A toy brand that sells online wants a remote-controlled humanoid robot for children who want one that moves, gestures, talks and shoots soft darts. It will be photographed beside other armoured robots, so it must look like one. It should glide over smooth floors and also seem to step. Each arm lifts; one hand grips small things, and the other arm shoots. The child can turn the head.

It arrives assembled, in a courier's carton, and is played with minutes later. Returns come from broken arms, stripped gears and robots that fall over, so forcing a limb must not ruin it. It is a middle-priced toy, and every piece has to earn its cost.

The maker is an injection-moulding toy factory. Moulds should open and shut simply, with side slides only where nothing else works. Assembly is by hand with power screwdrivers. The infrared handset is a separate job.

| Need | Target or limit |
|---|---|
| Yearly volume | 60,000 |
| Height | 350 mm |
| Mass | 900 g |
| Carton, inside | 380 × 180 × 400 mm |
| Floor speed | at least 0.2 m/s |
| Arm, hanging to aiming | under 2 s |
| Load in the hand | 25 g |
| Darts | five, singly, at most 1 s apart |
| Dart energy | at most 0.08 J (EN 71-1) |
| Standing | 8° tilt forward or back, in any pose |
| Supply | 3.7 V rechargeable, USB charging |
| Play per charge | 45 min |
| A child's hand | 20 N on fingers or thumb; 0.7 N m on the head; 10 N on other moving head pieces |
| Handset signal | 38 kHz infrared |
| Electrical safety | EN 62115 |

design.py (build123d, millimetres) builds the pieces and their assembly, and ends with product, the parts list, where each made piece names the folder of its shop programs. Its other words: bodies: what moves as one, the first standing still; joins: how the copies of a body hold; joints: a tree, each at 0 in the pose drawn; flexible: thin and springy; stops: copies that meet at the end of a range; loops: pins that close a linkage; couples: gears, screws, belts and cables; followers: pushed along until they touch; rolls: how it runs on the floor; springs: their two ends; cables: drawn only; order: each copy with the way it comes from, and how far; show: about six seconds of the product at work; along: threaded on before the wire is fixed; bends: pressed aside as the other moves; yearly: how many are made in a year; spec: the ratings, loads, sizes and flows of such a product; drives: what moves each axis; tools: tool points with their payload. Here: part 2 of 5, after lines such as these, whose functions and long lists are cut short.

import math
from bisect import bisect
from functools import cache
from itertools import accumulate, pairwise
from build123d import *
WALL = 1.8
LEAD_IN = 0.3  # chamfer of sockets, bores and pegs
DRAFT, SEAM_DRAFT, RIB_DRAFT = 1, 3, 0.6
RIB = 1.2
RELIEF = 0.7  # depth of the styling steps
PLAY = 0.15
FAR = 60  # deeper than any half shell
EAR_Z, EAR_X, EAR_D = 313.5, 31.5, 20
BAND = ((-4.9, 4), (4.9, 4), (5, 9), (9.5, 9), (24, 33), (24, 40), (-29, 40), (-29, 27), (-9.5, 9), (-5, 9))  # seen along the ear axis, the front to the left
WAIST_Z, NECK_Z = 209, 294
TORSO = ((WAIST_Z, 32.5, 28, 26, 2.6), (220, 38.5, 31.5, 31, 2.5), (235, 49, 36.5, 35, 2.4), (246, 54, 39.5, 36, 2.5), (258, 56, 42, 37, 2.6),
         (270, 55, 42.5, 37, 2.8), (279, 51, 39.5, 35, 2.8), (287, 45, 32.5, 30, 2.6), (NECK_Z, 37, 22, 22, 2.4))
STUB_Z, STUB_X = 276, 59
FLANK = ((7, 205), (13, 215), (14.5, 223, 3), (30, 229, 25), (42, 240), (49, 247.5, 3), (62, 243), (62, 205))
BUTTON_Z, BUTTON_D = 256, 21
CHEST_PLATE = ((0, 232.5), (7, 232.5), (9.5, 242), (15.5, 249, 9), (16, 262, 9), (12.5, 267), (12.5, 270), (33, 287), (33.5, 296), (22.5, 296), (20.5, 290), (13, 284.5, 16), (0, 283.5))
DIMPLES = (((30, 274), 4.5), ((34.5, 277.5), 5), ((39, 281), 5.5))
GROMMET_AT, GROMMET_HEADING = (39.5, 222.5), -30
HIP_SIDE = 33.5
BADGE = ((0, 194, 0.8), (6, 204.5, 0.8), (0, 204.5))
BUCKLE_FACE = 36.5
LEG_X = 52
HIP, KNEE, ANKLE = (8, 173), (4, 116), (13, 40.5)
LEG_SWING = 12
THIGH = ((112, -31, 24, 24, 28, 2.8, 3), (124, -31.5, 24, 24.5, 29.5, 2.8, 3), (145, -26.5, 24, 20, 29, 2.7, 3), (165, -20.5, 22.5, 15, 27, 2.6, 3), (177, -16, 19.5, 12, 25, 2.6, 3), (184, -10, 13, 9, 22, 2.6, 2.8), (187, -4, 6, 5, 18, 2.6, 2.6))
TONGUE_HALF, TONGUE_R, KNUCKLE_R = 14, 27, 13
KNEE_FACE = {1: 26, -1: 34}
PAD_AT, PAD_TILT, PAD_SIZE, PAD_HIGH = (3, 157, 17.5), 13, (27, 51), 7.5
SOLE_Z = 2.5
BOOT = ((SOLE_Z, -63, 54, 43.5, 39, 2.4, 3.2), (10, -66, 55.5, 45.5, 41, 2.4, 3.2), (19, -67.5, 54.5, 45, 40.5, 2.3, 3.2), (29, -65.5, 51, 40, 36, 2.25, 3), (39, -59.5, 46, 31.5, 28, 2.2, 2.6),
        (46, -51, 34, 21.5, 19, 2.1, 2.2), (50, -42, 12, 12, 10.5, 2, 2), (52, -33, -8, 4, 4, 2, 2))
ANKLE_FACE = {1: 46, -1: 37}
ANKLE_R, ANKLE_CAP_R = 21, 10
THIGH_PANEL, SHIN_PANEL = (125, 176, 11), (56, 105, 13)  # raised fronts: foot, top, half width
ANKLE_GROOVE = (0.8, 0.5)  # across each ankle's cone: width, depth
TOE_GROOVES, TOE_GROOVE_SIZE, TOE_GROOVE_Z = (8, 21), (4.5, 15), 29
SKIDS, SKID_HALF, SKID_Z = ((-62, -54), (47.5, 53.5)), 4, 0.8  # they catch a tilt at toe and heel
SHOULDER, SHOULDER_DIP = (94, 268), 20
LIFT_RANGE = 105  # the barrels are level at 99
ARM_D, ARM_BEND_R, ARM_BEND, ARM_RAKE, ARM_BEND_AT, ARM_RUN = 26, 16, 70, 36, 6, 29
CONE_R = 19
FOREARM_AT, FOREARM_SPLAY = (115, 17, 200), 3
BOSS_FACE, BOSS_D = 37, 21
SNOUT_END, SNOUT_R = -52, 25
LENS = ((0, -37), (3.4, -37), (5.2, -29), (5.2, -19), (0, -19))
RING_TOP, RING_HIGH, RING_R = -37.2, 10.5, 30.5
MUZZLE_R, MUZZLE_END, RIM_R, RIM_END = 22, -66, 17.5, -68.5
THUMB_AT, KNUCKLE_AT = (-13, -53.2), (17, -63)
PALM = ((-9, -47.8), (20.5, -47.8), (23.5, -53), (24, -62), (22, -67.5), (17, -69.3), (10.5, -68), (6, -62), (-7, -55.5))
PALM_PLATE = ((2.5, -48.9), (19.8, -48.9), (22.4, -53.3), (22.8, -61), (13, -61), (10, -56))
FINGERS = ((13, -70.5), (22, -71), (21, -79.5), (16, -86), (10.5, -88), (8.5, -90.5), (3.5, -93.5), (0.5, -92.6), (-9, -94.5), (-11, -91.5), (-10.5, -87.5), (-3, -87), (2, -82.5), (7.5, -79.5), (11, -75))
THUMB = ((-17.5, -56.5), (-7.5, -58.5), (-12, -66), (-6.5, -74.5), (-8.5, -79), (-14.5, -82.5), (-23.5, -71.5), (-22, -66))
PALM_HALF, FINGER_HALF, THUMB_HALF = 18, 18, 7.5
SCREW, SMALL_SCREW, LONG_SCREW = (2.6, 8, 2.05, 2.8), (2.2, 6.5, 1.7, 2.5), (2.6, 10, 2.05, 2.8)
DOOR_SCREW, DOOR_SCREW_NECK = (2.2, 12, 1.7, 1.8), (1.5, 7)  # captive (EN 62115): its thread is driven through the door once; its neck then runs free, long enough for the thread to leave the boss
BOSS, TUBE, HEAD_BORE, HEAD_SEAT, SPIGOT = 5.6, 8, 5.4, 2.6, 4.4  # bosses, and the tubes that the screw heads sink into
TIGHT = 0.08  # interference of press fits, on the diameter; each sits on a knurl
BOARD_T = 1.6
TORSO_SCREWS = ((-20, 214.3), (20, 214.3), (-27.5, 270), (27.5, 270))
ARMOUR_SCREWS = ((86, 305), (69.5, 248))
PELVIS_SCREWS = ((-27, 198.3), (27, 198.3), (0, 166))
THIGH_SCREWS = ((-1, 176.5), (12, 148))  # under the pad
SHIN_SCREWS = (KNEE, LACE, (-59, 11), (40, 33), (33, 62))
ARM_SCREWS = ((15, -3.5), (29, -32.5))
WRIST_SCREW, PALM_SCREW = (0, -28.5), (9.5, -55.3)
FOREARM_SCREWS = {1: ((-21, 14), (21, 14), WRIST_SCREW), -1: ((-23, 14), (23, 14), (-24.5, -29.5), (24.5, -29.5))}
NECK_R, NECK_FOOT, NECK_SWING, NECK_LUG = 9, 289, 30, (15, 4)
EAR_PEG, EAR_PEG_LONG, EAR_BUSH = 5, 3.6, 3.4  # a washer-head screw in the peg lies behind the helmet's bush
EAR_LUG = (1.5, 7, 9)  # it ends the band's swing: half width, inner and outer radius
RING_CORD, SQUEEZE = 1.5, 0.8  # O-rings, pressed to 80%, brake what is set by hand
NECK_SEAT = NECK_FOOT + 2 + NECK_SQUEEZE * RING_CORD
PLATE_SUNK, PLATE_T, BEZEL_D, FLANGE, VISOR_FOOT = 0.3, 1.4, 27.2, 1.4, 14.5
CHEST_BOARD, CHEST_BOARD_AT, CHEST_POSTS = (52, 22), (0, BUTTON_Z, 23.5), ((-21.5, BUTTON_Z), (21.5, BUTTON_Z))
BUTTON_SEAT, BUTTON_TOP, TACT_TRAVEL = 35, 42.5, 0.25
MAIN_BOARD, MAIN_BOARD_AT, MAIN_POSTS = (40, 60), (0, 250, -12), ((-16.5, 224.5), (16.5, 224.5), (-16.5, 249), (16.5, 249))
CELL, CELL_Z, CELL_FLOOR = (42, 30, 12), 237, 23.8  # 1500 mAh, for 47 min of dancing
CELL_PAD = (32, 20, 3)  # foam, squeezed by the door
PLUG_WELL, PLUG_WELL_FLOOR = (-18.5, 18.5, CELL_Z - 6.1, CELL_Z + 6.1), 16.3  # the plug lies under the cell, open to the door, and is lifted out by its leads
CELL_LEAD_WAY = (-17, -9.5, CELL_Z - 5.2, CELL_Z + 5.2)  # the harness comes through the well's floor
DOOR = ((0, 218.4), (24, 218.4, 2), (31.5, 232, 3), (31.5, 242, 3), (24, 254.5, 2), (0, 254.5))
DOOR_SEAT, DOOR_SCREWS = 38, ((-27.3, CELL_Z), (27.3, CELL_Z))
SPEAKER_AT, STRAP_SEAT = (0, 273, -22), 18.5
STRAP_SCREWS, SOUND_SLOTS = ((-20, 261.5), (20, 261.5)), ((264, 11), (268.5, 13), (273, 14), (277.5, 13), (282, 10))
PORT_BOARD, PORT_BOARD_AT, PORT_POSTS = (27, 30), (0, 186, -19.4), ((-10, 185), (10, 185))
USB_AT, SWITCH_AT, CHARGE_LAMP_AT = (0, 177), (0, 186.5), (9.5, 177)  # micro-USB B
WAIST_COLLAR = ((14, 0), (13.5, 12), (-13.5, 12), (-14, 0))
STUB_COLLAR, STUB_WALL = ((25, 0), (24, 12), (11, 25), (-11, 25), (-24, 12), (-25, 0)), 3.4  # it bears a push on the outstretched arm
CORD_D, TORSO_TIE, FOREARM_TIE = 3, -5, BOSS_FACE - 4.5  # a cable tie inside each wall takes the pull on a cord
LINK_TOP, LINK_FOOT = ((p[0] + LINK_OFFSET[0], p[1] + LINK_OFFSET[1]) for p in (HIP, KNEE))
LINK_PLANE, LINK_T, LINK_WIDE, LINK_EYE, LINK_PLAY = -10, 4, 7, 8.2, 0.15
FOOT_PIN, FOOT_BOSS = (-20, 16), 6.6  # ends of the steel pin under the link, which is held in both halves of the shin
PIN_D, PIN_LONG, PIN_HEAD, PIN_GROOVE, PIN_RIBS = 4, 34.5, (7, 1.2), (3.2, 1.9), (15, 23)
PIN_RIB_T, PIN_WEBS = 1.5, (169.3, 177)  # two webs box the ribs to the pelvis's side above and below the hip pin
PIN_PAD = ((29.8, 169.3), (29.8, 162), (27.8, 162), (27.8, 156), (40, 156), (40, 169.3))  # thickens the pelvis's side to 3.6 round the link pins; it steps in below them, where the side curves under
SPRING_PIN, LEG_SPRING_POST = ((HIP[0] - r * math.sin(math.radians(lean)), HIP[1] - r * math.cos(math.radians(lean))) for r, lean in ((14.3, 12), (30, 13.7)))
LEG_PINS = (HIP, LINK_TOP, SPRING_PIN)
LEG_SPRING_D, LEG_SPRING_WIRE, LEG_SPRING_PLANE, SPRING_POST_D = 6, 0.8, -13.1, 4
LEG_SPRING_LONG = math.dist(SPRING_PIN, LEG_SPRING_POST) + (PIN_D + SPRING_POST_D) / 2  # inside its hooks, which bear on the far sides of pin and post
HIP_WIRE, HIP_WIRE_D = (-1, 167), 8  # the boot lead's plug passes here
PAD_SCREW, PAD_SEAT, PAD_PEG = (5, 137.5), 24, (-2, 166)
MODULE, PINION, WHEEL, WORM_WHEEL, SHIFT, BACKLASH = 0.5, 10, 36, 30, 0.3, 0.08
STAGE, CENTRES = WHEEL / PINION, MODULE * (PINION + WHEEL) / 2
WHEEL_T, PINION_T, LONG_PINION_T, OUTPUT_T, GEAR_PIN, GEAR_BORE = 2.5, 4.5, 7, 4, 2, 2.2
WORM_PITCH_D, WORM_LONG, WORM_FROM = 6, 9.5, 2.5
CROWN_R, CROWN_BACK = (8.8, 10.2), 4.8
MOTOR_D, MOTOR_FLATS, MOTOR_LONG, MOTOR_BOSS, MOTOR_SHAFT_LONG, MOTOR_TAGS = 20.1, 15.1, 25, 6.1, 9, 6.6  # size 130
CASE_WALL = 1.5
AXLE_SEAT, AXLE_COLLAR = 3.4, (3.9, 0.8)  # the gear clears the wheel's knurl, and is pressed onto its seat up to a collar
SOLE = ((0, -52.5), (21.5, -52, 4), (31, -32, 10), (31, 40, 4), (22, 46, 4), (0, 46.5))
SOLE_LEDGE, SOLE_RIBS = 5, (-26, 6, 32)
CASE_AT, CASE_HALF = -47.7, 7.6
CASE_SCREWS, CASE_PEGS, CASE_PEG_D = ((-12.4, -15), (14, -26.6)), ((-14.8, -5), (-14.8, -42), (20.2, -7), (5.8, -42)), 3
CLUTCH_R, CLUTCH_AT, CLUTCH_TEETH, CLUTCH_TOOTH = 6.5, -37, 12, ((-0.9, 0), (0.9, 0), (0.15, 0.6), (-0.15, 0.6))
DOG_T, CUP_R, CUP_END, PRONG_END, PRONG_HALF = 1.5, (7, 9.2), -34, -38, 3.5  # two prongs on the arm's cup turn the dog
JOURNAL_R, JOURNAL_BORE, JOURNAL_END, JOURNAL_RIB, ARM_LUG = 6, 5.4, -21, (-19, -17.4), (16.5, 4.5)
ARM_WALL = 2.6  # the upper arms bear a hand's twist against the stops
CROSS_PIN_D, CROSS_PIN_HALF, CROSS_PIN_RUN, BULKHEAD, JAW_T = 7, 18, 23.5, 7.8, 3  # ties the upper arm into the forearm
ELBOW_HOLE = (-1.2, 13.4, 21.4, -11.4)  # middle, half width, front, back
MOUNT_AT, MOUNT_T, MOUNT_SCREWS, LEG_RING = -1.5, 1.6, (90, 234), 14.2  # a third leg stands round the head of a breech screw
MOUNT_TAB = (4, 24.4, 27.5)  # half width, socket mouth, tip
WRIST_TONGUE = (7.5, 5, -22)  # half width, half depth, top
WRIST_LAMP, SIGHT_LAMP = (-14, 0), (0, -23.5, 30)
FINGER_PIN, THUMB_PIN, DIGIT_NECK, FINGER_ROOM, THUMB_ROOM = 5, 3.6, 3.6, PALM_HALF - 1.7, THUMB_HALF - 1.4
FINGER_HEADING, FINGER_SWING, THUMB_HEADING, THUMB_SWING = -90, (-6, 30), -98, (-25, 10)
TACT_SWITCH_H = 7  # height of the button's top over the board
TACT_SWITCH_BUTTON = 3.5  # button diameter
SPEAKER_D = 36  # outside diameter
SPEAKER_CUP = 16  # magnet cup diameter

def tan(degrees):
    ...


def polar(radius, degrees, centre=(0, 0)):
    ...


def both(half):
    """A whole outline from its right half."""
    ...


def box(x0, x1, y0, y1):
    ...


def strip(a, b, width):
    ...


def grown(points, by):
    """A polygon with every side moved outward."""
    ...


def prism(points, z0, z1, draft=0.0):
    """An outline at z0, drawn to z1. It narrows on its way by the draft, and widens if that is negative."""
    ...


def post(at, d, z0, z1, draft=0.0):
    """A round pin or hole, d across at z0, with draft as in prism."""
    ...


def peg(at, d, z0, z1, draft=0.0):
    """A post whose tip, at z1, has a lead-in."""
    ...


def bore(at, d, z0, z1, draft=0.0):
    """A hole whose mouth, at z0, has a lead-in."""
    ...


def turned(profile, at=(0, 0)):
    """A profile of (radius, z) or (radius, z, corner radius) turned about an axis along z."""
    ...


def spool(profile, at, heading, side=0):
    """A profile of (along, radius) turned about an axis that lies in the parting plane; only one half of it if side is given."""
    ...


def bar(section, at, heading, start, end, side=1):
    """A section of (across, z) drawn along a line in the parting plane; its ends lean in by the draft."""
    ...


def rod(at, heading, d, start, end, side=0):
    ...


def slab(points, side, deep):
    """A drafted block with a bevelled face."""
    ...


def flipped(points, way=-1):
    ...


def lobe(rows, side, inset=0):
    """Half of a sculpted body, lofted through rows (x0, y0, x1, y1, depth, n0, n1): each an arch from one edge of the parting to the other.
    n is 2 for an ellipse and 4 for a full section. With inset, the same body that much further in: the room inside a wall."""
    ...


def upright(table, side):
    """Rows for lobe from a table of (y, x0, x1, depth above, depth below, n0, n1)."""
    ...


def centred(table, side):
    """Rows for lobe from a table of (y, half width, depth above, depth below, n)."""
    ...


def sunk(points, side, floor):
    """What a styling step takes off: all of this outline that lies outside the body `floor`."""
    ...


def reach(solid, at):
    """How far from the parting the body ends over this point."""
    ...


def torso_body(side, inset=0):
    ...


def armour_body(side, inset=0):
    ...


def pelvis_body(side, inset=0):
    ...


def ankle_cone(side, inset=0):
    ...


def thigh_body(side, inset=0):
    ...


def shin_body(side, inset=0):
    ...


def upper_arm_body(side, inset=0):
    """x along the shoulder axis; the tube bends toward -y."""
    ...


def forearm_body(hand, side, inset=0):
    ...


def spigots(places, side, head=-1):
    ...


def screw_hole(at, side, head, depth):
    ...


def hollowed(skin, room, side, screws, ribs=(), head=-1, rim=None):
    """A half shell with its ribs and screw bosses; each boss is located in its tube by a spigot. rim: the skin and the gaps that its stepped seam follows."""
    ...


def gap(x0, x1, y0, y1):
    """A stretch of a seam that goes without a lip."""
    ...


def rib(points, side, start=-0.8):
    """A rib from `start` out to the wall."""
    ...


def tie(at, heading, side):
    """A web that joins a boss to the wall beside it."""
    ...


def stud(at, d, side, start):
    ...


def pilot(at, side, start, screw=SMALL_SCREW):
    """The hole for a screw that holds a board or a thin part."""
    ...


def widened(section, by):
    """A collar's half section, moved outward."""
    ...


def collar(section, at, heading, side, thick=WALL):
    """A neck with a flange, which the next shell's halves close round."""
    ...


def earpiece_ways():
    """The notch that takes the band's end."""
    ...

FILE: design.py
def make_earpiece():
    """z outward along the ear axis from the helmet."""
    r, pin, hole = EAR_D / 2, EAR_PEG / 2, 0.85 * SCREW[0] / 2
    with BuildPart() as cap:
        add(turned(((0, 8.8), (2.5, 8.6), (4, 7.9), (4.2, 7.3), (5.2, 7.3), (5.4, 8), (7.2, 7.8), (7.5, 6.8), (r - 0.1, 6.6, 1), (r + 0.1, 0.1), (r - 1.4, 0.1), (r - 1.6, 5), (pin + 1.05, 5.5), (pin + 0.9, 0.1), (pin, 0.1),
                    (pin, LEAD_IN - EAR_PEG_LONG), (pin - LEAD_IN, -EAR_PEG_LONG), (hole + 0.05, -EAR_PEG_LONG), (hole - 0.06, 6.6), (0, 6.6))))
        add(prism(box(-BAND[1][0] + 0.4, BAND[1][0] - 0.4, BAND[0][1] + 0.3, 9), 3.8, 6))  # the band is glued to this pad
        add(prism(box(-EAR_LUG[0], EAR_LUG[0], -EAR_LUG[2], -EAR_LUG[1]), -1.4, 5.6, -RIB_DRAFT))
        add(earpiece_ways(), mode=Mode.SUBTRACT)
    return cap.part


# ---------------------------------------------------------------- torso
def axis_frame(hand):
    """In the front view: x along the shoulder axis, pointing to the robot's left."""
    return Pos(hand * SHOULDER[0], SHOULDER[1]) * Rot(0, 0, -hand * SHOULDER_DIP)


def outward(hand, along):
    """In the front view: z outward along the shoulder axis."""
    return axis_frame(hand) * Rot(0, hand * 90, 0) * Pos(0, 0, along)


def case_pegs(side):
    """Where this half's pegs meet the walls of the two shoulder cases."""
    spots = [(outward(hand, CASE_AT) * Pos(x + math.copysign(CASE_WALL + 0.05, x), y)).position for hand in (1, -1) for x, y in CASE_PEGS]
    return [((p.X, p.Y), abs(p.Z)) for p in spots if p.Z * side > 0]


def torso_ways(side):
    ways = [rod((0, NECK_Z), 90, 2 * NECK_R + 0.25, -7, 1, side), bar(widened(WAIST_COLLAR, -WALL), (0, WAIST_Z), -90, -3, 6, side)]
    for hand in (1, -1):
        ways.append(bar(widened(STUB_COLLAR, -STUB_WALL), (hand * STUB_X, STUB_Z), 90 - hand * 90, -3.5, 7, side))
        ways.append(rod((hand * GROMMET_AT[0], GROMMET_AT[1]), 90 - hand * (90 - GROMMET_HEADING), CORD_D + 0.3, -5, 6, side))
    if side > 0:
        return ways + [post((0, BUTTON_Z), BEZEL_D + 0.3, 33, 44)]
    slots = [prism([(*p, 0.9) for p in box(-half, half, y - 1, y + 1)], -28, -39) for y, half in SOUND_SLOTS]
    return ways + slots + [prism(box(*CELL_LEAD_WAY), CASE_WALL + 0.1 - PLUG_WELL_FLOOR, -PLUG_WELL_FLOOR - 1, -RIB_DRAFT)]


def torso(side):
    ribs = [stud(at, BOSS, side, start) for at, start in case_pegs(side)] + [tie(at, -90, side) for at in TORSO_SCREWS[:2]]
    long, wide, _ = CELL
    pocket = [(*p, 0.5) for p in grown(box(-long / 2, long / 2, CELL_Z - wide / 2, CELL_Z + wide / 2), 0.5)]
    if side > 0:
        ribs += [stud(at, BOSS, side, CHEST_BOARD_AT[2] + BOARD_T) for at in CHEST_POSTS]
        ribs.append(prism(grown(both(CHEST_PLATE), 1.3), -0.8, FAR, -RIB_DRAFT) - lobe(centred(TORSO, side), side, WALL + PLATE_T))  # the floor under the chest plate
    else:
        x, y, z = SPEAKER_AT
        across, stop = polar(math.hypot(*NECK_LUG), NECK_SWING + math.degrees(math.atan2(*NECK_LUG[::-1])))
        ribs += [rib(box(k * (across - 1.2), k * (across + 1.2), NECK_FOOT, NECK_Z - 1), side, stop) for k in (1, -1)]  # stops for the neck's lugs
        ribs += [rib(grown(pocket, CASE_WALL), side, CELL_FLOOR - CASE_WALL), rib(grown(both(DOOR), CASE_WALL + PLAY), side, DOOR_SEAT - WALL)]
        ribs.append(prism(grown(box(*PLUG_WELL), CASE_WALL), CASE_WALL - PLUG_WELL_FLOOR, 1 - CELL_FLOOR, -RIB_DRAFT))
        ribs.append(rib(box(-24.5, 24.5, 253.5, 255.3), side, 33))  # joins the pocket's upper wall to the door's frame: the slit between them would be too thin to mould
        ribs += [stud(at, BOSS, side, DOOR_SEAT - DOOR_SCREW[1] - 0.5) for at in DOOR_SCREWS] + [stud(at, 5, side, -MAIN_BOARD_AT[2]) & prism(pocket, 0, 1 - CELL_FLOOR) for at in MAIN_POSTS]
        ribs += [stud((x, y), SPEAKER_D, side, -z) - post((x, y), SPEAKER_D - 3, z + 1, -FAR, RIB_DRAFT), *(stud(at, 5, side, STRAP_SEAT) for at in STRAP_SCREWS)]
    gaps = [gap(-36, 36, NECK_Z - 3, NECK_Z + 1), gap(-36, 36, 200, WAIST_Z + 1), *(gap(k * x0, k * x1, y0, y1) for k in (1, -1) for x0, x1, y0, y1 in ((STUB_X - 1, 70, 240, 310), (30, 50, 217, 228)))]
    skin = torso_body(side).cut(*(sunk(flipped(FLANK, hand), side, torso_body(side, RELIEF)) for hand in (1, -1))) if side > 0 else torso_body(side)
    with BuildPart() as half:
        add(hollowed(skin, torso_body(side, WALL), side, TORSO_SCREWS, ribs, rim=(torso_body(-1), gaps)))
        for hand in (1, -1):
            add(spool(((-1.8, 0), (-1.8, 5.2), (1.2, 5.6, 1), (3.6, 3.3), (3.7, 0)), (hand * GROMMET_AT[0], GROMMET_AT[1]), 90 - hand * (90 - GROMMET_HEADING), side) - lobe(centred(TORSO, side), side, WALL - 0.4))
            add(collar(STUB_COLLAR, (hand * STUB_X, STUB_Z), 90 - hand * 90, side, STUB_WALL))
        add(collar(WAIST_COLLAR, (0, WAIST_Z), -90, side))
        add([peg(at, CASE_PEG_D, side * (start + 1), side * (start - CASE_WALL)) for at, start in case_pegs(side)])
        if side > 0:
            add(prism(both(CHEST_PLATE), -1, 45, -RIB_DRAFT) - lobe(centred(TORSO, side), side, PLATE_SUNK + PLATE_T + 0.05), mode=Mode.SUBTRACT)
            add([post(at, d, 5, FAR) - torso_body(side, RELIEF) for at, d in DIMPLES], mode=Mode.SUBTRACT)
            add([pilot(at, side, CHEST_BOARD_AT[2] + BOARD_T) for at in CHEST_POSTS], mode=Mode.SUBTRACT)
        else:
            add([prism(grown(both(DOOR), PLAY), -DOOR_SEAT, -FAR, -DRAFT), prism(pocket, -CELL_FLOOR, -DOOR_SEAT - 1, -RIB_DRAFT), prism(box(*PLUG_WELL), -PLUG_WELL_FLOOR, -CELL_FLOOR - 1, -RIB_DRAFT)], mode=Mode.SUBTRACT)
            add([hole for at in DOOR_SCREWS for hole in (pilot(at, 1, -DOOR_SEAT, DOOR_SCREW), bore(at, SMALL_SCREW[3], -DOOR_SEAT, DOOR_SCREW_NECK[1] - BOARD_T - DOOR_SEAT, RIB_DRAFT))], mode=Mode.SUBTRACT)
            add([pilot(at, side, -MAIN_BOARD_AT[2]) for at in MAIN_POSTS] + [pilot(at, side, STRAP_SEAT) for at in STRAP_SCREWS], mode=Mode.SUBTRACT)
        add(torso_ways(side), mode=Mode.SUBTRACT)
        add(spool(((-1, 0), (-1, NECK_R + 3.3), (0, NECK_R + 3.2), (0, NECK_R + 0.5), (0.5, NECK_R), (0.5, 0)), (0, NECK_SEAT), 90, side), mode=Mode.SUBTRACT)  # the neck ring's seat
        add(bar(((-0.1, -0.2), (-0.1, 1), (0.5, -0.2)), (0, NECK_SEAT), 0, -NECK_R - 3, NECK_R + 3, side), mode=Mode.SUBTRACT)  # a ramp at the seam lets the ring in
    return half.part


def make_torso_front():
    return torso(1)


def make_torso_back():
    return torso(-1)


def make_chest_plate():
    """It lies in a recess of the chest, and its arms run over the shoulders to the seam."""
    rows, r, foot, at = centred(TORSO, 1), BUTTON_D / 2, CHEST_BOARD_AT[2] + BOARD_T, (0, BUTTON_Z)
    with BuildPart() as plate:
        add(prism(grown(both(CHEST_PLATE), -0.05), 0.1, 46, RIB_DRAFT) & lobe(rows, 1, PLATE_SUNK))
        add(lobe(rows, 1, PLATE_SUNK + PLATE_T), mode=Mode.SUBTRACT)
        add(post(at, BEZEL_D, BUTTON_TOP, foot, 1.5) & lobe(rows, 1, RELIEF))  # the bezel's tube stands on the chest board
        add(turned(((0, foot - 1), (r + 1.55, foot - 1), (r + 1.4, BUTTON_SEAT), (r + 0.2, BUTTON_SEAT), (r + 0.3, BUTTON_SEAT + 2.5), (r + 2, BUTTON_TOP), (0, BUTTON_TOP)), at), mode=Mode.SUBTRACT)
    return plate.part


def make_chest_button():
    r, foot = BUTTON_D / 2, CHEST_BOARD_AT[2] + BOARD_T + TACT_SWITCH_H
    grip, flange = TACT_SWITCH_BUTTON / 2 + 0.1, BUTTON_SEAT - 0.3  # it rests on the switch's stem, and the bezel keeps it in
    with BuildPart() as button:
        with BuildSketch(Plane.XZ):
            with BuildLine():
                Polyline((r - 0.1, BUTTON_TOP - 4.5), (r, flange), (r + 1.2, flange), (r + 1.2, flange - 1.2), (r - 1.3, flange - 1.2), (r - 1.4, BUTTON_TOP - 5.2))
                ThreePointArc((r - 1.4, BUTTON_TOP - 5.2), (6.2, BUTTON_TOP - 3.05), (2.9, BUTTON_TOP - 1.8))
                Polyline((2.9, BUTTON_TOP - 1.8), (2.8, foot - 2), (grip, foot - 2), (grip, foot), (1.4, foot), (1.3, BUTTON_TOP - 1.5), (0, BUTTON_TOP - 1.5), (0, BUTTON_TOP))
                ThreePointArc((0, BUTTON_TOP), (5.7, BUTTON_TOP - 1.2), (r - 0.1, BUTTON_TOP - 4.5))
            make_face()
        revolve(axis=Axis.Z)
    return button.part


def make_battery_door():
    with BuildPart() as door:
        add(prism(grown(both(DOOR), -PLAY), 0, -BOARD_T))
        add([post(at, DOOR_SCREW[3], 1, -3) for at in DOOR_SCREWS], mode=Mode.SUBTRACT)
        add([prism(box(-18, 18, CELL_Z + k * 14, CELL_Z + k * 15.2), 0, 1.3) for k in (1, -1)])  # ribs locate it in the pocket and keep the cell down
    return door.part


def make_cell_pad():
    with BuildPart() as pad:
        with BuildSketch():
            RectangleRounded(*CELL_PAD[:2], 3)
        extrude(amount=CELL_PAD[2])
    return pad.part


def make_speaker_strap():
    centre = SPEAKER_AT[:2]
    with BuildPart() as strap:
        add([post(centre, SPEAKER_CUP + 6, 0, BOARD_T), *(post(at, 7, 0, BOARD_T) for at in STRAP_SCREWS), *(prism(strip(centre, at, 6), 0, BOARD_T) for at in STRAP_SCREWS)])
        add([post(centre, SPEAKER_CUP + 0.2, -1, 3), *(post(at, SMALL_SCREW[3], -1, 3) for at in STRAP_SCREWS)], mode=Mode.SUBTRACT)
        add(prism(box(-4, 4, centre[1], centre[1] + SPEAKER_CUP), -1, 3), mode=Mode.SUBTRACT)  # clears the terminals
    return strap.part


# ---------------------------------------------------------------- shoulder armour and upper arms
def armour_ways(side):
    return [bar(STUB_COLLAR, (STUB_X, STUB_Z), 0, -1, 3.5, side), axis_frame(1) * rod((0, 0), 0, 2 * CONE_R + 0.5, -10, 5, side)]


def arm_stop(side, way, turn):
    """A tube on the journal's rib, above the axis (way 1) or below it. Its slanted end meets the flat of a lug that has swung so far out of the parting."""
    long, half = ARM_LUG
    at = JOURNAL_RIB[1] + 2.4, way * polar(math.hypot(long - 2, half), turn + math.degrees(math.atan2(half, long - 2)))[0]
    return stud((at[0], at[1] + way * 1.5), 7, side, 1) - post((at[0], at[1] + way * 1.5), 4, 0, side * FAR, RIB_DRAFT)


@cache
def armour(side):
    near, far = JOURNAL_RIB
    swings = ((side, ARM_RAKE), (-side, LIFT_RANGE - ARM_RAKE))
    swept_room = [rod((0, 0), 0, 19, -FAR, 0), *(Rot(side * way * turn, 0, 0) * prism(box(-FAR, 0, -FAR, FAR), side * ARM_LUG[1], -side * FAR) for way, turn in swings)]
    stops = [arm_stop(side, way, turn).cut(*swept_room) for way, turn in swings]
    ribs = [axis_frame(1) * solid for solid in (rib(box(near, far, -45, 45), side), *stops)]  # the journal's bearing, and the stops for its lugs
    rim = armour_body(-1), [gap(STUB_X - 1, STUB_X + 1, 240, 310), axis_frame(1) * gap(-14, 10, -CONE_R - 1, CONE_R + 1)]
    with BuildPart() as half:
        add(hollowed(armour_body(side), armour_body(side, WALL), side, ARMOUR_SCREWS, ribs, rim=rim))
        add([*armour_ways(side), axis_frame(1) * rod((0, 0), 0, 2 * JOURNAL_R + 0.25, near - 1, far + 1, side)], mode=Mode.SUBTRACT)
    return half.part


def mirrored(piece, plane):
    with BuildPart() as other:
        add(piece)
        mirror(about=plane, mode=Mode.REPLACE)
    return other.part


def make_left_armour_front():
    return armour(1)


def make_left_armour_back():
    return armour(-1)


def make_right_armour_front():
    return mirrored(armour(1), Plane.YZ)


def make_right_armour_back():
    return mirrored(armour(-1), Plane.YZ)


def arm_run(along):
    """A point on the straight end of the upper arm."""
    return polar(along, -ARM_BEND, polar(ARM_BEND_R, 90 - ARM_BEND, (ARM_BEND_AT, -ARM_BEND_R)))


def cross_pin(start, end, side=0):
    """Stands out of the upper arm on both sides; the forearm's jaws close on it."""
    return rod(arm_run(CROSS_PIN_RUN), 90 - ARM_BEND, CROSS_PIN_D, start, end, side)


def upper_arm_ways(side):
    cup = ((PRONG_END - 0.3, 0), (PRONG_END - 0.3, CUP_R[0]), (JOURNAL_END, CUP_R[0]), (JOURNAL_END + 0.05, JOURNAL_BORE / 2), (-6.5, JOURNAL_BORE / 2), (-6.5, 0))
    return [spool(cup, (0, 0), 0, side), rod(arm_run(ARM_RUN - 2), -ARM_BEND, ARM_D - 2 * ARM_WALL, 0, 4, side)]


@cache
def upper_arm(side):
    (near, far), rim = JOURNAL_RIB, CUP_R[1]
    outer, inner = ([polar(k * half, 90 - ARM_BEND, arm_run(CROSS_PIN_RUN)) for k in (1, -1)] for half in (ARM_D / 2, ARM_D / 2 - 4.5))
    bulkhead = rib(strip(*outer, BULKHEAD), side) - prism(strip(*inner, BULKHEAD - 2 * WALL), -side, side * FAR, RIB_DRAFT)  # a box carries the cross pin through the tube
    web = rib(strip(*(polar(ARM_BEND_R + k * ARM_D / 2, 90 - ARM_BEND / 2, (ARM_BEND_AT, -ARM_BEND_R)) for k in (1, -1)), WALL), side)  # across the bend
    prong = ((0, 0), (1 - PRONG_END, 0), (1 - PRONG_END, PRONG_HALF - 1.7), (-0.7 - PRONG_END, PRONG_HALF), (0, PRONG_HALF))  # with a lead-in
    with BuildPart() as half:
        add(hollowed(upper_arm_body(side), upper_arm_body(side, ARM_WALL), side, ARM_SCREWS, [bulkhead, web], rim=(upper_arm_body(-1), [gap(-FAR, ARM_BEND_AT, -22, 22), gap(0, FAR, -FAR, arm_run(CROSS_PIN_RUN - 9)[1])], ARM_WALL)))
        add(spool(((CUP_END - 0.1, 0), (CUP_END + 0.05, rim), (near - 0.7, rim), (near - 0.15, JOURNAL_R), (far + 0.15, JOURNAL_R), (far + 0.7, 8.5), (far + 1.9, 8.5), (far + 2.1, JOURNAL_R), (-8, JOURNAL_R), (-8, 0)), (0, 0), 0, side))
        add(rod((0, 0), 0, 2 * rim, PRONG_END, CUP_END + 1, side) & bar(prong, (0, 0), 90, -20, 20, side))  # the prongs
        add(prism(box(far + 0.8, -8.5, -ARM_LUG[0], ARM_LUG[0]), 0, side * ARM_LUG[1], RIB_DRAFT))  # two lugs end the swing
        add([cross_pin(-CROSS_PIN_HALF, 1 - ARM_D / 2, side), cross_pin(ARM_D / 2 - 1, CROSS_PIN_HALF, side)])
        add(upper_arm_ways(side)[0], mode=Mode.SUBTRACT)
    return half.part


def make_left_upper_arm_front():
    return upper_arm(1)


def make_left_upper_arm_back():
    return upper_arm(-1)


def make_right_upper_arm_front():
    return mirrored(upper_arm(1), Plane.YZ)


def make_right_upper_arm_back():
    return mirrored(upper_arm(-1), Plane.YZ)


# ---------------------------------------------------------------- pelvis
def pin_seat(at, d, start, end):
    """A seat for a leg pin, which flares toward the parting; at is the pin's place in the side view."""
    z, y = -at[0], at[1]
    side = math.copysign(1, z)
    half = d / 2 + (abs(z) - 1) * tan(RIB_DRAFT)
    with BuildPart() as seat:
        add(Pos(0, 0, z) * rod((0, y), 0, d, start, end))
        add(Solid.extrude(Face(Wire.make_polygon([(start, y + k * across, high) for k in (1, -1) for across, high in ((half + 1, -side), (half, side), (d / 2, z))[::k]])), (end - start, 0, 0)))
    return seat.part


def pins_in(side):
    """The leg pins that lie in this half of the pelvis."""
    return [at for at in LEG_PINS if at[0] * side < 0]


def pelvis_ways(side):
    ways = [bar(WAIST_COLLAR, (0, WAIST_Z), -90, -1, 3.5, side)]
    for k in (1, -1):
        ways += [rod((0, HIP_WIRE[1]), 90 - k * 90, 3, 28, 36, side), *(pin_seat(at, PIN_D, k * (PIN_RIBS[1] + 1.4), k * 36) for at in pins_in(side))]
    if side > 0:
        return ways + [post((0, 200.5), 3, 33, 38)]
    windows = ([(*p, 2) for p in box(USB_AT[0] - 6, USB_AT[0] + 6, USB_AT[1] - 3.8, USB_AT[1] + 3.8)], box(SWITCH_AT[0] - 2.6, SWITCH_AT[0] + 2.6, SWITCH_AT[1] - 1.3, SWITCH_AT[1] + 1.3))
    return ways + [prism(window, -24, -31) for window in windows] + [post(CHARGE_LAMP_AT, 2, -24, -31)]


def pin_finger(at, d, x, side):
    """It reaches into a seat of the other half, and keeps the pin down."""
    return prism(box(x - 0.7, x + 0.7, at[1] - d / 2 + 0.1, at[1] + d / 2 - 0.1), side, -side * (abs(at[0]) - d / 2), RIB_DRAFT)


def pelvis(side):
    """Each leg pin lies in the side wall and, by its two grooves, in two ribs; but a link pin passes the near rib freely, so that the far one holds its end."""
    seats, neck = [k * x for k in (1, -1) for x in PIN_RIBS], PIN_GROOVE[0]
    ribs = [rib(box(x - PIN_RIB_T / 2, x + PIN_RIB_T / 2, 150, PIN_WEBS[1] + RIB / 2), side) for x in seats]
    ribs += [rib(box(k * PIN_RIBS[0], k * 40, y - RIB / 2, y + RIB / 2), side, 2) for k in (1, -1) for y in PIN_WEBS]  # the boot's lead passes between the halves' webs
    ribs += [stud(at, 5, side, -PORT_BOARD_AT[2] + BOARD_T) for at in PORT_POSTS] * (side < 0)
    ribs += [rib(flipped(PIN_PAD, k), side, 3) for k in (1, -1)] * (side > 0)
    rim = pelvis_body(-1), [gap(-17, 17, 200, 212), *(gap(k * 22, k * 40, 150, HIP[1] + 3) for k in (1, -1))]
    with BuildPart() as half:
        add(hollowed(pelvis_body(side), pelvis_body(side, WALL), side, PELVIS_SCREWS, ribs, rim=rim))
        add(pelvis_ways(side), mode=Mode.SUBTRACT)
        add([pin_seat(at, PIN_D + 1 if at == LINK_TOP and abs(x) == PIN_RIBS[1] else neck, x - 1.2, x + 1.2) for x in seats for at in pins_in(side)], mode=Mode.SUBTRACT)
        add([pin_finger(at, neck, x, side) for x in seats for at in pins_in(-side)])
        if side < 0:
            add([pilot(at, side, -PORT_BOARD_AT[2] + BOARD_T) for at in PORT_POSTS], mode=Mode.SUBTRACT)
        else:
            add([pin_finger(HIP, PIN_D, k * (HIP_SIDE - WALL / 2), side) for k in (1, -1)])
            add(prism(grown(both(BADGE), 1.5), BUCKLE_FACE - 0.6, FAR), mode=Mode.SUBTRACT)
    return half.part


def make_pelvis_front():
    return pelvis(1)


def make_pelvis_back():
    return pelvis(-1)


def make_badge():
    with BuildPart() as badge:
        add(prism(both(BADGE), 0, 1.3, 20))
        add(post((0, 200.5), 2.85, 0, -2.5))
    return badge.part


# ---------------------------------------------------------------- legs
def swept(at, centre, d):
    """The outline of a slot in the thigh for a pin that swings about this centre."""
    radius, heading = math.dist(at, centre), math.degrees(math.atan2(at[1] - centre[1], at[0] - centre[0]))
    sag = radius * (1 - math.cos(math.radians(LEG_SWING)))
    middle, half = polar(radius - sag / 2, heading, centre), radius * math.sin(math.radians(LEG_SWING)) + d / 2 + 0.4
    return [(*p, d / 2) for p in strip(polar(half, heading - 90, middle), polar(half, heading + 90, middle), d + sag)]


def thigh_ways(side):
    x, y = KNEE
    ways = [prism(box(x - 22, x + 16, y - 14, y - 1), -side, side * (TONGUE_HALF - WALL - 0.3), DRAFT), post(KNEE, TUBE + 0.5, side * 11, side * 15),
            prism(swept(LINK_FOOT, KNEE, LINK_EYE + 0.3), side * (TONGUE_HALF + 1), -side, -RIB_DRAFT)]
    if side > 0:
        return ways + [post(PAD_PEG, 3, 10, 18)]
    slots = [prism(swept(at, HIP, PIN_D + play), -15, -19) for at, play in ((LINK_TOP, 0.6), (SPRING_PIN, 0.3))]
    return ways + slots + [post(HIP_WIRE, HIP_WIRE_D, -15, -19), post(HIP, PIN_D + 0.12, -19, -5, -RIB_DRAFT)]


@cache
def thigh(side):
    heads, heading = LINK_PLANE + LINK_T, math.degrees(math.atan2(SPRING_PIN[1] - HIP[1], SPRING_PIN[0] - HIP[0]))
    under = polar(PIN_HEAD[0] / 2 + 0.9, heading, SPRING_PIN)
    shelf = strip(polar(4, heading - 90, under), polar(4, heading + 90, under), 1.4)
    if side > 0:
        ribs = [stud(HIP, 4.2, side, 0), stud(LEG_SPRING_POST, 4, side, 0), stud(PAD_SCREW, BOSS, side, 15), rib(shelf, side, 0)]
    else:
        ribs = [stud(HIP, 7.4, side, -heads), stud(LEG_SPRING_POST, SPRING_POST_D - 0.1, side, 8)]
        ribs += [rib(strip(HIP, polar(24, way, HIP), RIB), side, 9) for way in (-15, 90, 160)]  # gussets carry the robot's weight
        ribs.append(rib(strip(LEG_SPRING_POST, polar(8, heading, LEG_SPRING_POST), 2.4), side, 1.1 - LEG_SPRING_PLANE))  # backs up the spring's post
    with BuildPart() as half:
        add(hollowed(thigh_body(side), thigh_body(side, WALL), side, THIGH_SCREWS, ribs, head=1, rim=(thigh_body(-1), [gap(-FAR, FAR, 90, KNEE[1] + 5)])))
        if side > 0:
            add(post(HIP, 4, 1, heads + PIN_HEAD[1] + 0.2, RIB_DRAFT))  # backs up the hip pin's head
            add(prism(grown(shelf, -0.03), 1, heads - 0.5, 1.5))  # under the head of the spring's pin: it keeps the pin square until the leg is hung
            add(post(LEG_SPRING_POST, 3.9, 1, -7.9, RIB_DRAFT))  # keeps the spring's hook on
            add(post(PAD_SCREW, BOSS, 20.5, PAD_SEAT, DRAFT))
            add(post(PAD_SCREW, SCREW[2] + 0.1, PAD_SEAT + 1, 16.5, RIB_DRAFT), mode=Mode.SUBTRACT)
        add(thigh_ways(side), mode=Mode.SUBTRACT)
    return half.part


def make_left_thigh_outer():
    return thigh(1)


def make_left_thigh_inner():
    return thigh(-1)


def make_right_thigh_outer():
    return mirrored(thigh(1), Plane.XY)


def make_right_thigh_inner():
    return mirrored(thigh(-1), Plane.XY)


def pad_body(inset):
    x, y, _ = PAD_AT
    wide, long = PAD_SIZE
    slope = Pos(PAD_AT) * Rot(-PAD_TILT, 0, 0)
    points = [(*p, 12) for p in box(x - wide / 2, x + wide / 2, y - long / 2, y + long / 2)]
    return prism(grown(points, 0.5 - inset), 3 - inset, 40, 3) & slope * prism([(*p, 16) for p in box(-wide / 2 - 9 + inset, wide / 2 + 9 - inset, -long / 2 - 11 + inset, long / 2 + 9 - inset)], -10, PAD_HIGH - inset, 33)


@cache
def make_left_thigh_pad():
    with BuildPart() as pad:
        add(pad_body(0))
        add(pad_body(CASE_WALL).cut(stud(PAD_SCREW, TUBE, 1, PAD_SEAT), stud(PAD_PEG, 4, 1, 16.5)), mode=Mode.SUBTRACT)
        add(lobe(upright(THIGH, 1), 1, -0.1), mode=Mode.SUBTRACT)
        add(Pos(PAD_AT) * Rot(-PAD_TILT, 0, 0) * prism([(*p, 3.9) for p in box(-4, 4, -14, 17)], PAD_HIGH - 0.5, PAD_HIGH + 1, -20), mode=Mode.SUBTRACT)  # name panel
        add(post(PAD_PEG, 2.85, 17, 12))
        add([post(PAD_SCREW, SCREW[3], PAD_SEAT - 1, 27), post(PAD_SCREW, HEAD_BORE, PAD_SEAT + 1.6, 40, -DRAFT)], mode=Mode.SUBTRACT)
    return pad.part


def make_right_thigh_pad():
    return mirrored(make_left_thigh_pad(), Plane.XY)


def shin_ways(side):
    x, y = KNEE
    sole = [(along, across * bool(given[0])) for (across, along, *_), given in zip(grown(both(SOLE), 0.4), SOLE)]
    return [prism(box(x - 29.3, x + 16, y - 13.6, y + 15), -side, side * (TONGUE_HALF + 0.3), RIB_DRAFT), bar(sole[::-1], (0, 0), 90, 1, SOLE_LEDGE + 0.6, side).mirror(Plane.YZ)]


def toe_grooves(side):
    wide, long = TOE_GROOVE_SIZE
    front = Plane((-40, 0, 0), x_dir=(0, 0, side), z_dir=(-1, 0, 0))
    spots = [box(z - wide / 2, z + wide / 2, side * (TOE_GROOVE_Z - long / 2), side * (TOE_GROOVE_Z + long / 2)) for z in TOE_GROOVES]
    return [front * prism([(*p, wide / 2 - 0.1) for p in spot], 0, 35) - lobe(upright(BOOT, side), side, 0.6) for spot in spots]

@cache
def shin(side):
    ankle, knee = ANKLE_FACE[side], KNEE_FACE[side]
    ribs = [stud(ANKLE, 2 * ANKLE_CAP_R + 3, side, ankle - 4.2), *(rib(box(y - 5, y + 5, SOLE_LEDGE + CASE_WALL + 0.1, SOLE_LEDGE + 3), side, 29) for y in SOLE_RIBS)]
    ribs.append(stud(LINK_FOOT, FOOT_BOSS + 0.1, side, 0 if side > 0 else PLAY - LINK_PLANE))
    ribs += [rib(strip(LINK_FOOT, end, RIB), side, TONGUE_HALF + 0.5) for end in (KNEE, polar(14, 100, LINK_FOOT), polar(14, 290, LINK_FOOT))]  # gussets
    opening, sole = shin_ways(side)
    with BuildPart() as half:
        add(hollowed(shin_body(side), shin_body(side, WALL), side, SHIN_SCREWS[1:], ribs, rim=(shin_body(-1), [gap(-80, 80, 0, SOLE_LEDGE + 1), gap(-FAR, FAR, SHIN_PANEL[1] - 0.5, 130), gap(-50, -10, 42, 60), gap(30, FAR, 0, 37)])))
        add([opening - stud(LINK_FOOT, FOOT_BOSS + 0.2, side, -2), sole], mode=Mode.SUBTRACT)
        add([prism(((front, SOLE_Z + 0.4), (front + 0.6, SKID_Z, 0.6), (rear - 0.6, SKID_Z, 0.6), (rear, SOLE_Z + 0.4)), 0, side * SKID_HALF, DRAFT) for front, rear in SKIDS])
        add(post(KNEE, TUBE, 0, side * (knee - 1), -RIB_DRAFT))
        if side > 0:
            add([*spigots([KNEE], side), post(LINK_FOOT, FOOT_BOSS, 1, LINK_PLANE + LINK_T + PLAY, RIB_DRAFT)])
            add(bore(LINK_FOOT, PIN_D + 0.4, LINK_PLANE + LINK_T + PLAY, FOOT_PIN[1] + 0.2, 0.52), mode=Mode.SUBTRACT)
        else:
            add(bore(LINK_FOOT, PIN_D, LINK_PLANE - PLAY, FOOT_PIN[0]), mode=Mode.SUBTRACT)
        add([post(LINK_FOOT, PIN_D - 0.8, side * 15, side * (reach(shin_body(side), LINK_FOOT) - WALL - 1), RIB_DRAFT), screw_hole(KNEE, side, -1, 20)], mode=Mode.SUBTRACT)
        add([post(ANKLE, 2 * ANKLE_CAP_R, side * (ankle - 2.5), side * FAR), post(KNEE, 12, side * (knee - RELIEF), side * FAR) - post(KNEE, 8, 0, side * FAR)], mode=Mode.SUBTRACT)
        add(toe_grooves(side), mode=Mode.SUBTRACT)
        add(prism(strip(*(polar(ANKLE_R + 1, way, ANKLE) for way in (0, 180)), ANKLE_GROOVE[0]), side * (ankle - 6.8), side * (ankle + 1), -DRAFT) - ankle_cone(side, ANKLE_GROOVE[1]), mode=Mode.SUBTRACT)
    return half.part


def make_left_shin_outer():
    return shin(1)


def make_left_shin_inner():
    return shin(-1)


def make_right_shin_outer():
    return mirrored(shin(1), Plane.XY)


def make_right_shin_inner():
    return mirrored(shin(-1), Plane.XY)


def make_ankle_cap():
    r = ANKLE_CAP_R - 0.1
    with BuildPart() as cap:
        add(turned(((0, 0), (r - 0.3, 0), (r, 0.3), (r, 1.3), (6.5, 1.3), (6, 2), (4, 2), (3.6, 1.5), (0, 1.7))))
    return cap.part


def make_levelling_link():
    with BuildPart() as link:
        add([*(post(at, LINK_EYE, 0, LINK_T, DRAFT) for at in (LINK_TOP, LINK_FOOT)), prism(strip(LINK_TOP, LINK_FOOT, LINK_WIDE), 0, LINK_T, DRAFT)])
        add([bore(at, PIN_D + LINK_PLAY, LINK_T, -1) for at in (LINK_TOP, LINK_FOOT)], mode=Mode.SUBTRACT)
    return link.part


def groove_spans():
    """Where the pelvis's ribs meet a leg pin, from under its head."""
    middles = [x - (LEG_X + LINK_PLANE + LINK_T) for x in PIN_RIBS[::-1]]
    return [(middle - PIN_GROOVE[1] / 2, middle + PIN_GROOVE[1] / 2) for middle in middles]


def make_leg_pin():
    r, neck, (head, high) = PIN_D / 2, PIN_GROOVE[0] / 2, PIN_HEAD
    grooves = [corner for low, up in groove_spans() for corner in ((r, up), (neck, up), (neck, low), (r, low))]
    with BuildPart() as pin:
        add(turned(((0, high), (head / 2, high, 0.3), (head / 2, 0), (r, 0), *grooves, (r, 0.4 - PIN_LONG), (r - 0.4, -PIN_LONG), (0, -PIN_LONG))))
    return pin.part


def coil(outside, wire, long):
    with BuildPart() as spring:
        with BuildSketch():
            Circle(outside / 2)
            Circle(outside / 2 - wire, mode=Mode.SUBTRACT)
        extrude(amount=long)
    return spring.part


def make_leg_spring():
    return coil(LEG_SPRING_D, LEG_SPRING_WIRE, LEG_SPRING_LONG)


# ---------------------------------------------------------------- forearms and hand
def forearm_frame(hand):
    """In the front view, with the arm hanging."""
    return Pos(hand * FOREARM_AT[0], FOREARM_AT[2], -FOREARM_AT[1]) * Rot(0, 0, hand * FOREARM_SPLAY)


def upper_arm_frame(hand):
    return axis_frame(hand) * Rot(ARM_RAKE, 0, 0)


def forearm_ways(hand, side):
    middle, half, front, back = ELBOW_HOLE
    deep = front if side > 0 else -back
    arch = [(half * math.cos(a), deep - min(deep, 15.5) * (1 - math.sin(a)) if 0 < a < math.pi else 0) for a in (math.pi * (k / 12) for k in range(13))]
    ways = [bar([(x * 1.03, z + 0.2 * bool(z)) for x, z in arch], (hand * middle, 0), 90, 39.5, 47, side), rod((0, 0), 90 - hand * 90, CORD_D + 0.3, BOSS_FACE - 4, BOSS_FACE + 2, side)]
    if hand > 0:
        return ways + [prism(box(-WRIST_TONGUE[0], WRIST_TONGUE[0], -39, -33.5), -side, side * WRIST_TONGUE[1]), rod(WRIST_LAMP, -90, 4, 33.5, 39, side)]
    return ways + [rod((0, 0), -90, 2 * MUZZLE_R + 0.1, -SNOUT_END - 2.6, 3 - SNOUT_END, side)] + [prism(both(LENS), 27, 43, DRAFT)] * (side > 0)


def forearm(hand, side):
    place = forearm_frame(1).inverse() * upper_arm_frame(1)
    key = place * cross_pin(-CROSS_PIN_HALF - 1, CROSS_PIN_HALF + 1)
    grips = [(place * Pos(polar(k * (CROSS_PIN_HALF - 2.2), 90 - ARM_BEND, arm_run(CROSS_PIN_RUN)))).position for k in (1, -1)]
    jaws = [(box(hand * p.X - JAW_T / 2, hand * p.X + JAW_T / 2, p.Y - 8, p.Y + 12), side * p.Z + 0.4) for p in grips]
    ribs = [rib(points, side, start if start > 0 else -0.8) for points, start in jaws]
    if hand < 0:
        half, mouth, tip = MOUNT_TAB
        slot = box(-half - 0.05, half + 0.05, MOUNT_AT - 0.05, MOUNT_AT + MOUNT_T + 0.05)
        ribs += [rib(grown(slot, RIB), side, mouth), rib(box(-30, 30, SNOUT_END + 3.7, SNOUT_END + 4.9), side) - rod((0, 0), -90, 2 * MUZZLE_R - 1.5, 40, 55)]
        ribs += [rib(box(-3, 3, MOUNT_AT + MOUNT_T + MOTOR_LONG + 1.65, MOUNT_AT + MOUNT_T + MOTOR_LONG + 3), side, 12)] * (side > 0)  # keeps the motor down
    with BuildPart() as shell:
        add(hollowed(forearm_body(hand, side), forearm_body(hand, side, WALL), side, FOREARM_SCREWS[hand], ribs, rim=(forearm_body(hand, -1), [gap(-FAR, FAR, -12, 12), gap(-FAR, FAR, 32, FAR), gap(-FAR, FAR, -FAR, -27)])))
        for points, start in jaws:
            if start < 0:
                add(prism(box(points[0][0], points[1][0], points[0][1], points[0][1] + 13.1), side * 0.5, side * start))
        add(key if hand > 0 else key.mirror(Plane.YZ), mode=Mode.SUBTRACT)
        if hand < 0:
            add(prism(slot, side * (tip + 0.2), side * (mouth - 1), -RIB_DRAFT), mode=Mode.SUBTRACT)
        add(forearm_ways(hand, side), mode=Mode.SUBTRACT)
    return shell.part


def make_left_forearm_front():
    return forearm(1, 1)


def make_left_forearm_back():
    return forearm(1, -1)


def make_right_forearm_front():
    return forearm(-1, 1)


def make_right_forearm_back():
    return forearm(-1, -1)


def wrist_ring_ways():
    half, deep, _ = WRIST_TONGUE
    return [prism(box(-half - 0.2, half + 0.2, -deep - 0.1, deep + 0.1), RING_TOP - RING_HIGH - 1, RING_TOP - RING_HIGH + 3)]


def make_wrist_ring():
    """z up the forearm."""
    foot = RING_TOP - RING_HIGH
    with BuildPart() as ring:
        with BuildSketch(Plane.XZ):
            with BuildLine():
                Polyline((RING_R - 2.2, RING_TOP), (RING_R - 3.4, RING_TOP), (RING_R - 3.6, foot + 3.5), (RING_R - 5.5, foot + 1.6), (0, foot + 1.6), (0, foot), (RING_R - 2.2, foot))
                ThreePointArc((RING_R - 2.2, foot), (RING_R, foot + RING_HIGH / 2), (RING_R - 2.2, RING_TOP))
            make_face()
        revolve(axis=Axis.Z)
        add(post(WRIST_LAMP, 5.6, foot + 1, foot + 6, DRAFT))
        add([post(WRIST_LAMP, 3.15, foot + 1.6, 0), *wrist_ring_ways()], mode=Mode.SUBTRACT)
    return ring.part


def palm_body(side, inset=0):
    half, deep, top = WRIST_TONGUE
    with BuildPart() as body:
        add(prism(grown(PALM, -inset), -side, side * (PALM_HALF - inset), DRAFT) if inset else slab(PALM, side, PALM_HALF))
        add(prism(box(inset - half, half - inset, -50, top - inset), -side * bool(inset), side * (deep - inset), DRAFT))
        if not inset:
            add([prism(PALM_PLATE, side * (PALM_HALF - 0.1), side * (PALM_HALF + RELIEF), 30), turned([(r, side * z) for r, z in ((0, 0), (6.6, 0), (6.2, PALM_HALF + 0.6), (5.4, PALM_HALF + 1.5), (0, PALM_HALF + 1.5))], KNUCKLE_AT)])
            add([post(THUMB_AT, 10.6, 0, side * (THUMB_HALF + 0.5), DRAFT), prism(box(THUMB_AT[0], -5, THUMB_AT[1] - 1.5, THUMB_AT[1] + 4), 0, side * THUMB_HALF, DRAFT)])
    return body.part


def socket(pivot, pin, heading, swing, side, deep):
    """Room for a digit's hub, and a fan for its neck: the fan's sides end the swing."""
    low, high = (polar(DIGIT_NECK / 2, heading + turn + k * 90, pivot) for turn, k in zip(swing, (-1, 1)))
    fan = (low, polar(10, heading + swing[0], low), polar(10, heading + swing[1], high), high)
    return prism(fan, -side, side * deep, RIB_DRAFT).fuse(post(pivot, pin + 4.4, -side, side * deep, RIB_DRAFT))


def palm_ways(side):
    return [socket(KNUCKLE_AT, FINGER_PIN, FINGER_HEADING, FINGER_SWING, side, FINGER_ROOM), socket(THUMB_AT, THUMB_PIN, THUMB_HEADING, THUMB_SWING, side, THUMB_ROOM),
            post(WRIST_SCREW, (BOSS if side > 0 else TUBE) + 0.3, -side, side * 6, DRAFT)]


def palm(side):
    with BuildPart() as half:
        add(hollowed(palm_body(side), palm_body(side, WALL), side, [PALM_SCREW]))
        add(palm_ways(side), mode=Mode.SUBTRACT)
        add([post(KNUCKLE_AT, FINGER_PIN, 0, side * (PALM_HALF - 1), -RIB_DRAFT), post(THUMB_AT, THUMB_PIN, 0, side * (THUMB_HALF - 1), -RIB_DRAFT)])
        add(post(KNUCKLE_AT, FINGER_PIN - 2.4, -side, side * (PALM_HALF - 2), RIB_DRAFT), mode=Mode.SUBTRACT)
        for at, d, z in ((KNUCKLE_AT, 7.6, PALM_HALF + 0.8), (THUMB_AT, 6.4, THUMB_HALF + 0.1)):  # rings on the knuckles
            add(post(at, d, side * z, side * FAR) - post(at, d - 2.4, 0, side * FAR), mode=Mode.SUBTRACT)
    return half.part


def make_palm_front():
    return palm(1)


def make_palm_back():
    return palm(-1)


def digit(side, steps, pivot, pin, heading, room):
    """Half of a hollow finger. steps: (outline, depth) of each layer. An O-ring in front of the hub presses it on the palm's back."""
    hub = room - (SQUEEZE * RING_CORD if side > 0 else 0.02)
    with BuildPart() as half:
        add([block for points, deep in steps for block in slab(points, side, deep)])
        add(post(pivot, pin + 7.6, -side, side * FAR, -DRAFT), mode=Mode.SUBTRACT)
        add([post(pivot, pin + 4, 0, side * hub, DRAFT), prism(strip(pivot, polar(pin + 3.5, heading, pivot), DIGIT_NECK), 0, side * hub, DRAFT)])
        add(prism(grown(steps[-1][0], -1.4), -side, side * (steps[-1][1] - 1.6), RIB_DRAFT) - post(pivot, pin + 10.4, -side * 2, side * FAR, -DRAFT), mode=Mode.SUBTRACT)
        add(post(pivot, pin + 0.2, 0, side * FAR, -RIB_DRAFT), mode=Mode.SUBTRACT)
    return half.part


def fingers(side):
    with BuildPart() as half:
        add(digit(side, ((grown(FINGERS, 0.7), FINGER_HALF / 2), (FINGERS, FINGER_HALF)), KNUCKLE_AT, FINGER_PIN, FINGER_HEADING, FINGER_ROOM))
        add(post((15.5, -78), 8, side * (FINGER_HALF - 1), side * (FINGER_HALF + 0.8), 8))
        add(post((15.5, -78), 5.4, side * (FINGER_HALF + 0.3), side * FAR) - post((15.5, -78), 3.2, 0, side * FAR), mode=Mode.SUBTRACT)
        add([prism(strip(a, b, 1), side * (FINGER_HALF - 0.5), side * FAR) for a, b in (((6, -78), (11.5, -90)), ((-2.5, -85), (0.8, -95)))], mode=Mode.SUBTRACT)  # the joints of the fingers
    return half.part


def make_fingers_front():
    return fingers(1)


def make_fingers_back():
    return fingers(-1)


def thumb(side):
    with BuildPart() as half:
        add(digit(side, ((THUMB, THUMB_HALF),), THUMB_AT, THUMB_PIN, THUMB_HEADING, THUMB_ROOM))
        add(prism(grown(THUMB[2:], -0.3), side * (THUMB_HALF - 0.6), side * (THUMB_HALF + 1.3), 33))  # the pad
    return half.part


def make_thumb_front():
    return thumb(1)


def make_thumb_back():
    return thumb(-1)


# ---------------------------------------------------------------- gears
def involute(angle):
    return math.tan(angle) - angle


def flank(count, shift, radius):
    """Half of a tooth's angle at this radius, in degrees."""
    pitch, pressure = MODULE * count / 2, math.radians(20)
    thick = MODULE * (math.pi / 2 + 2 * shift * math.tan(pressure)) - BACKLASH
    return math.degrees(thick / 2 / pitch + involute(pressure) - involute(math.acos(min(pitch * math.cos(pressure) / radius, 1))))


def teeth(count, shift, z0, z1):
    """Spur teeth, the first of them on +x."""
    pitch = MODULE * count / 2
    root, tip = pitch + MODULE * (shift - 1.25), pitch + MODULE * (shift + 1)
    start = max(root, pitch * math.cos(math.radians(20)))
    edges = []
    for k in range(count):
        rise, fall = ([polar(r, 360 * k / count + way * flank(count, shift, r)) for r in (root, (start + tip) / 2 - 0.1, tip)] for way in (-1, 1))
        onward = polar(root, 360 * (k + 1) / count - flank(count, shift, root))
        edges += [Edge.make_three_point_arc(*rise), Edge.make_line(rise[2], fall[2]), Edge.make_three_point_arc(*fall[::-1]), Edge.make_line(fall[0], onward)]
    return Solid.extrude(Pos(0, 0, z0) * Face(Wire(edges)), (0, 0, z1 - z0))


def meshing(turn, at, count, other, other_count):
    """The turn of a gear at `other` that meshes with the gear at `at`."""
    way = math.degrees(math.atan2(other[1] - at[1], other[0] - at[0]))
    return way + 180 + (0.5 + (way - turn) * count / 360) * 360 / other_count


def idler(a, b):
    """The place of a pin that lies one centre distance from both a and b, left of the line from a to b."""
    return polar(CENTRES, math.degrees(math.atan2(b[1] - a[1], b[0] - a[0]) + math.acos(math.dist(a, b) / 2 / CENTRES)), a)


def compound(count, shift, long=PINION_T):
    with BuildPart() as gear:
        add(teeth(count, shift, 0, WHEEL_T))
        add(teeth(PINION, SHIFT, WHEEL_T, WHEEL_T + long))
        Hole(GEAR_BORE / 2)
    return gear.part


def make_shoulder_gear():
    """Its pinion is long enough to bear the torque at which the clutch slips. A third one drives the firing cam."""
    return compound(WHEEL, -SHIFT, LONG_PINION_T)


def make_compound_gear():
    return compound(WHEEL, -SHIFT)


def make_worm_wheel():
    return compound(WORM_WHEEL, -0.08)


def make_motor_pinion():
    with BuildPart() as pinion:
        add(teeth(PINION, SHIFT, 0, 5))
        add(bore((0, 0), GEAR_PIN - TIGHT, 0, 6), mode=Mode.SUBTRACT)
    return pinion.part


def make_axle_gear():
    with BuildPart() as gear:
        add(teeth(WHEEL, -SHIFT, 0, OUTPUT_T))
        add(turned(((3.4, 1.6), (6.8, 1.6), (6.9, 5), (3.3, 5))), mode=Mode.SUBTRACT)
        Hole((AXLE_SEAT - TIGHT) / 2)
    return gear.part


def crown_tooth(radius):
    """The section of a crown tooth at this radius: the rack that the pinion rolls on there. z is measured from the pinion's axis."""
    rolling = radius * PINION / WHEEL
    slope = math.tan(math.acos(math.cos(math.radians(20)) * MODULE * WHEEL / 2 / radius))
    half = math.pi * radius / WHEEL - math.radians(flank(PINION, SHIFT, rolling)) * rolling - BACKLASH
    tip, root = MODULE * (PINION / 2 + SHIFT - 0.9), CROWN_BACK - 1.4
    return Wire.make_polygon([(radius, way * (half + (z - rolling) * slope), z) for way, z in ((-1, tip), (1, tip), (1, root), (-1, root))])


def make_crown_gear():
    tooth = Solid.make_loft([crown_tooth(r) for r in CROWN_R], ruled=True)
    with BuildPart() as gear:
        add(turned(((0, CROWN_BACK), (CROWN_R[1] + 0.1, CROWN_BACK), (CROWN_R[1] + 0.1, CROWN_BACK - 1.45), (3.4, CROWN_BACK - 1.45), (3.3, -1.8), (0, -1.8))))
        add([Rot(0, 0, 360 * k / WHEEL) * tooth for k in range(WHEEL)])
        add(teeth(PINION, SHIFT, -1.8 - PINION_T, -1.8))
        add(post((0, 0), GEAR_BORE - 0.08, CROWN_BACK, -2 - PINION_T, -RIB_DRAFT), mode=Mode.SUBTRACT)
    return gear.part


def make_worm():
    lead, pitch = math.pi * MODULE, WORM_PITCH_D / 2
    gap = [(pitch + MODULE * h, lead / 4 + MODULE * h * tan(20)) for h in (-1.25, 1.3)]
    section = Face(Wire.make_polygon([(r, 0, -half) for r, half in gap] + [(r, 0, half) for r, half in gap[::-1]]))
    groove = Solid.sweep(section, Wire([Edge.make_helix(lead, lead, pitch)]), is_frenet=True)
    with BuildPart() as worm:
        add(Rot(0, 0, 45) * post((0, 0), 2 * (pitch + MODULE), 0, WORM_LONG))
        for k in range(-1, 7):
            add(Pos(0, 0, k * lead) * groove, mode=Mode.SUBTRACT)
        add(bore((0, 0), GEAR_PIN - TIGHT, 0, MOTOR_SHAFT_LONG - WORM_FROM + 1.5), mode=Mode.SUBTRACT)
    return worm.part


def clutch_teeth(z):
    """Ramped teeth that point to -z; the gear has the same as grooves."""
    return [Pos(0, 0, z) * bar(CLUTCH_TOOTH, (0, 0), 360 / CLUTCH_TEETH * (k + 0.5), 4, CLUTCH_R + 0.4, -1) for k in range(CLUTCH_TEETH)]
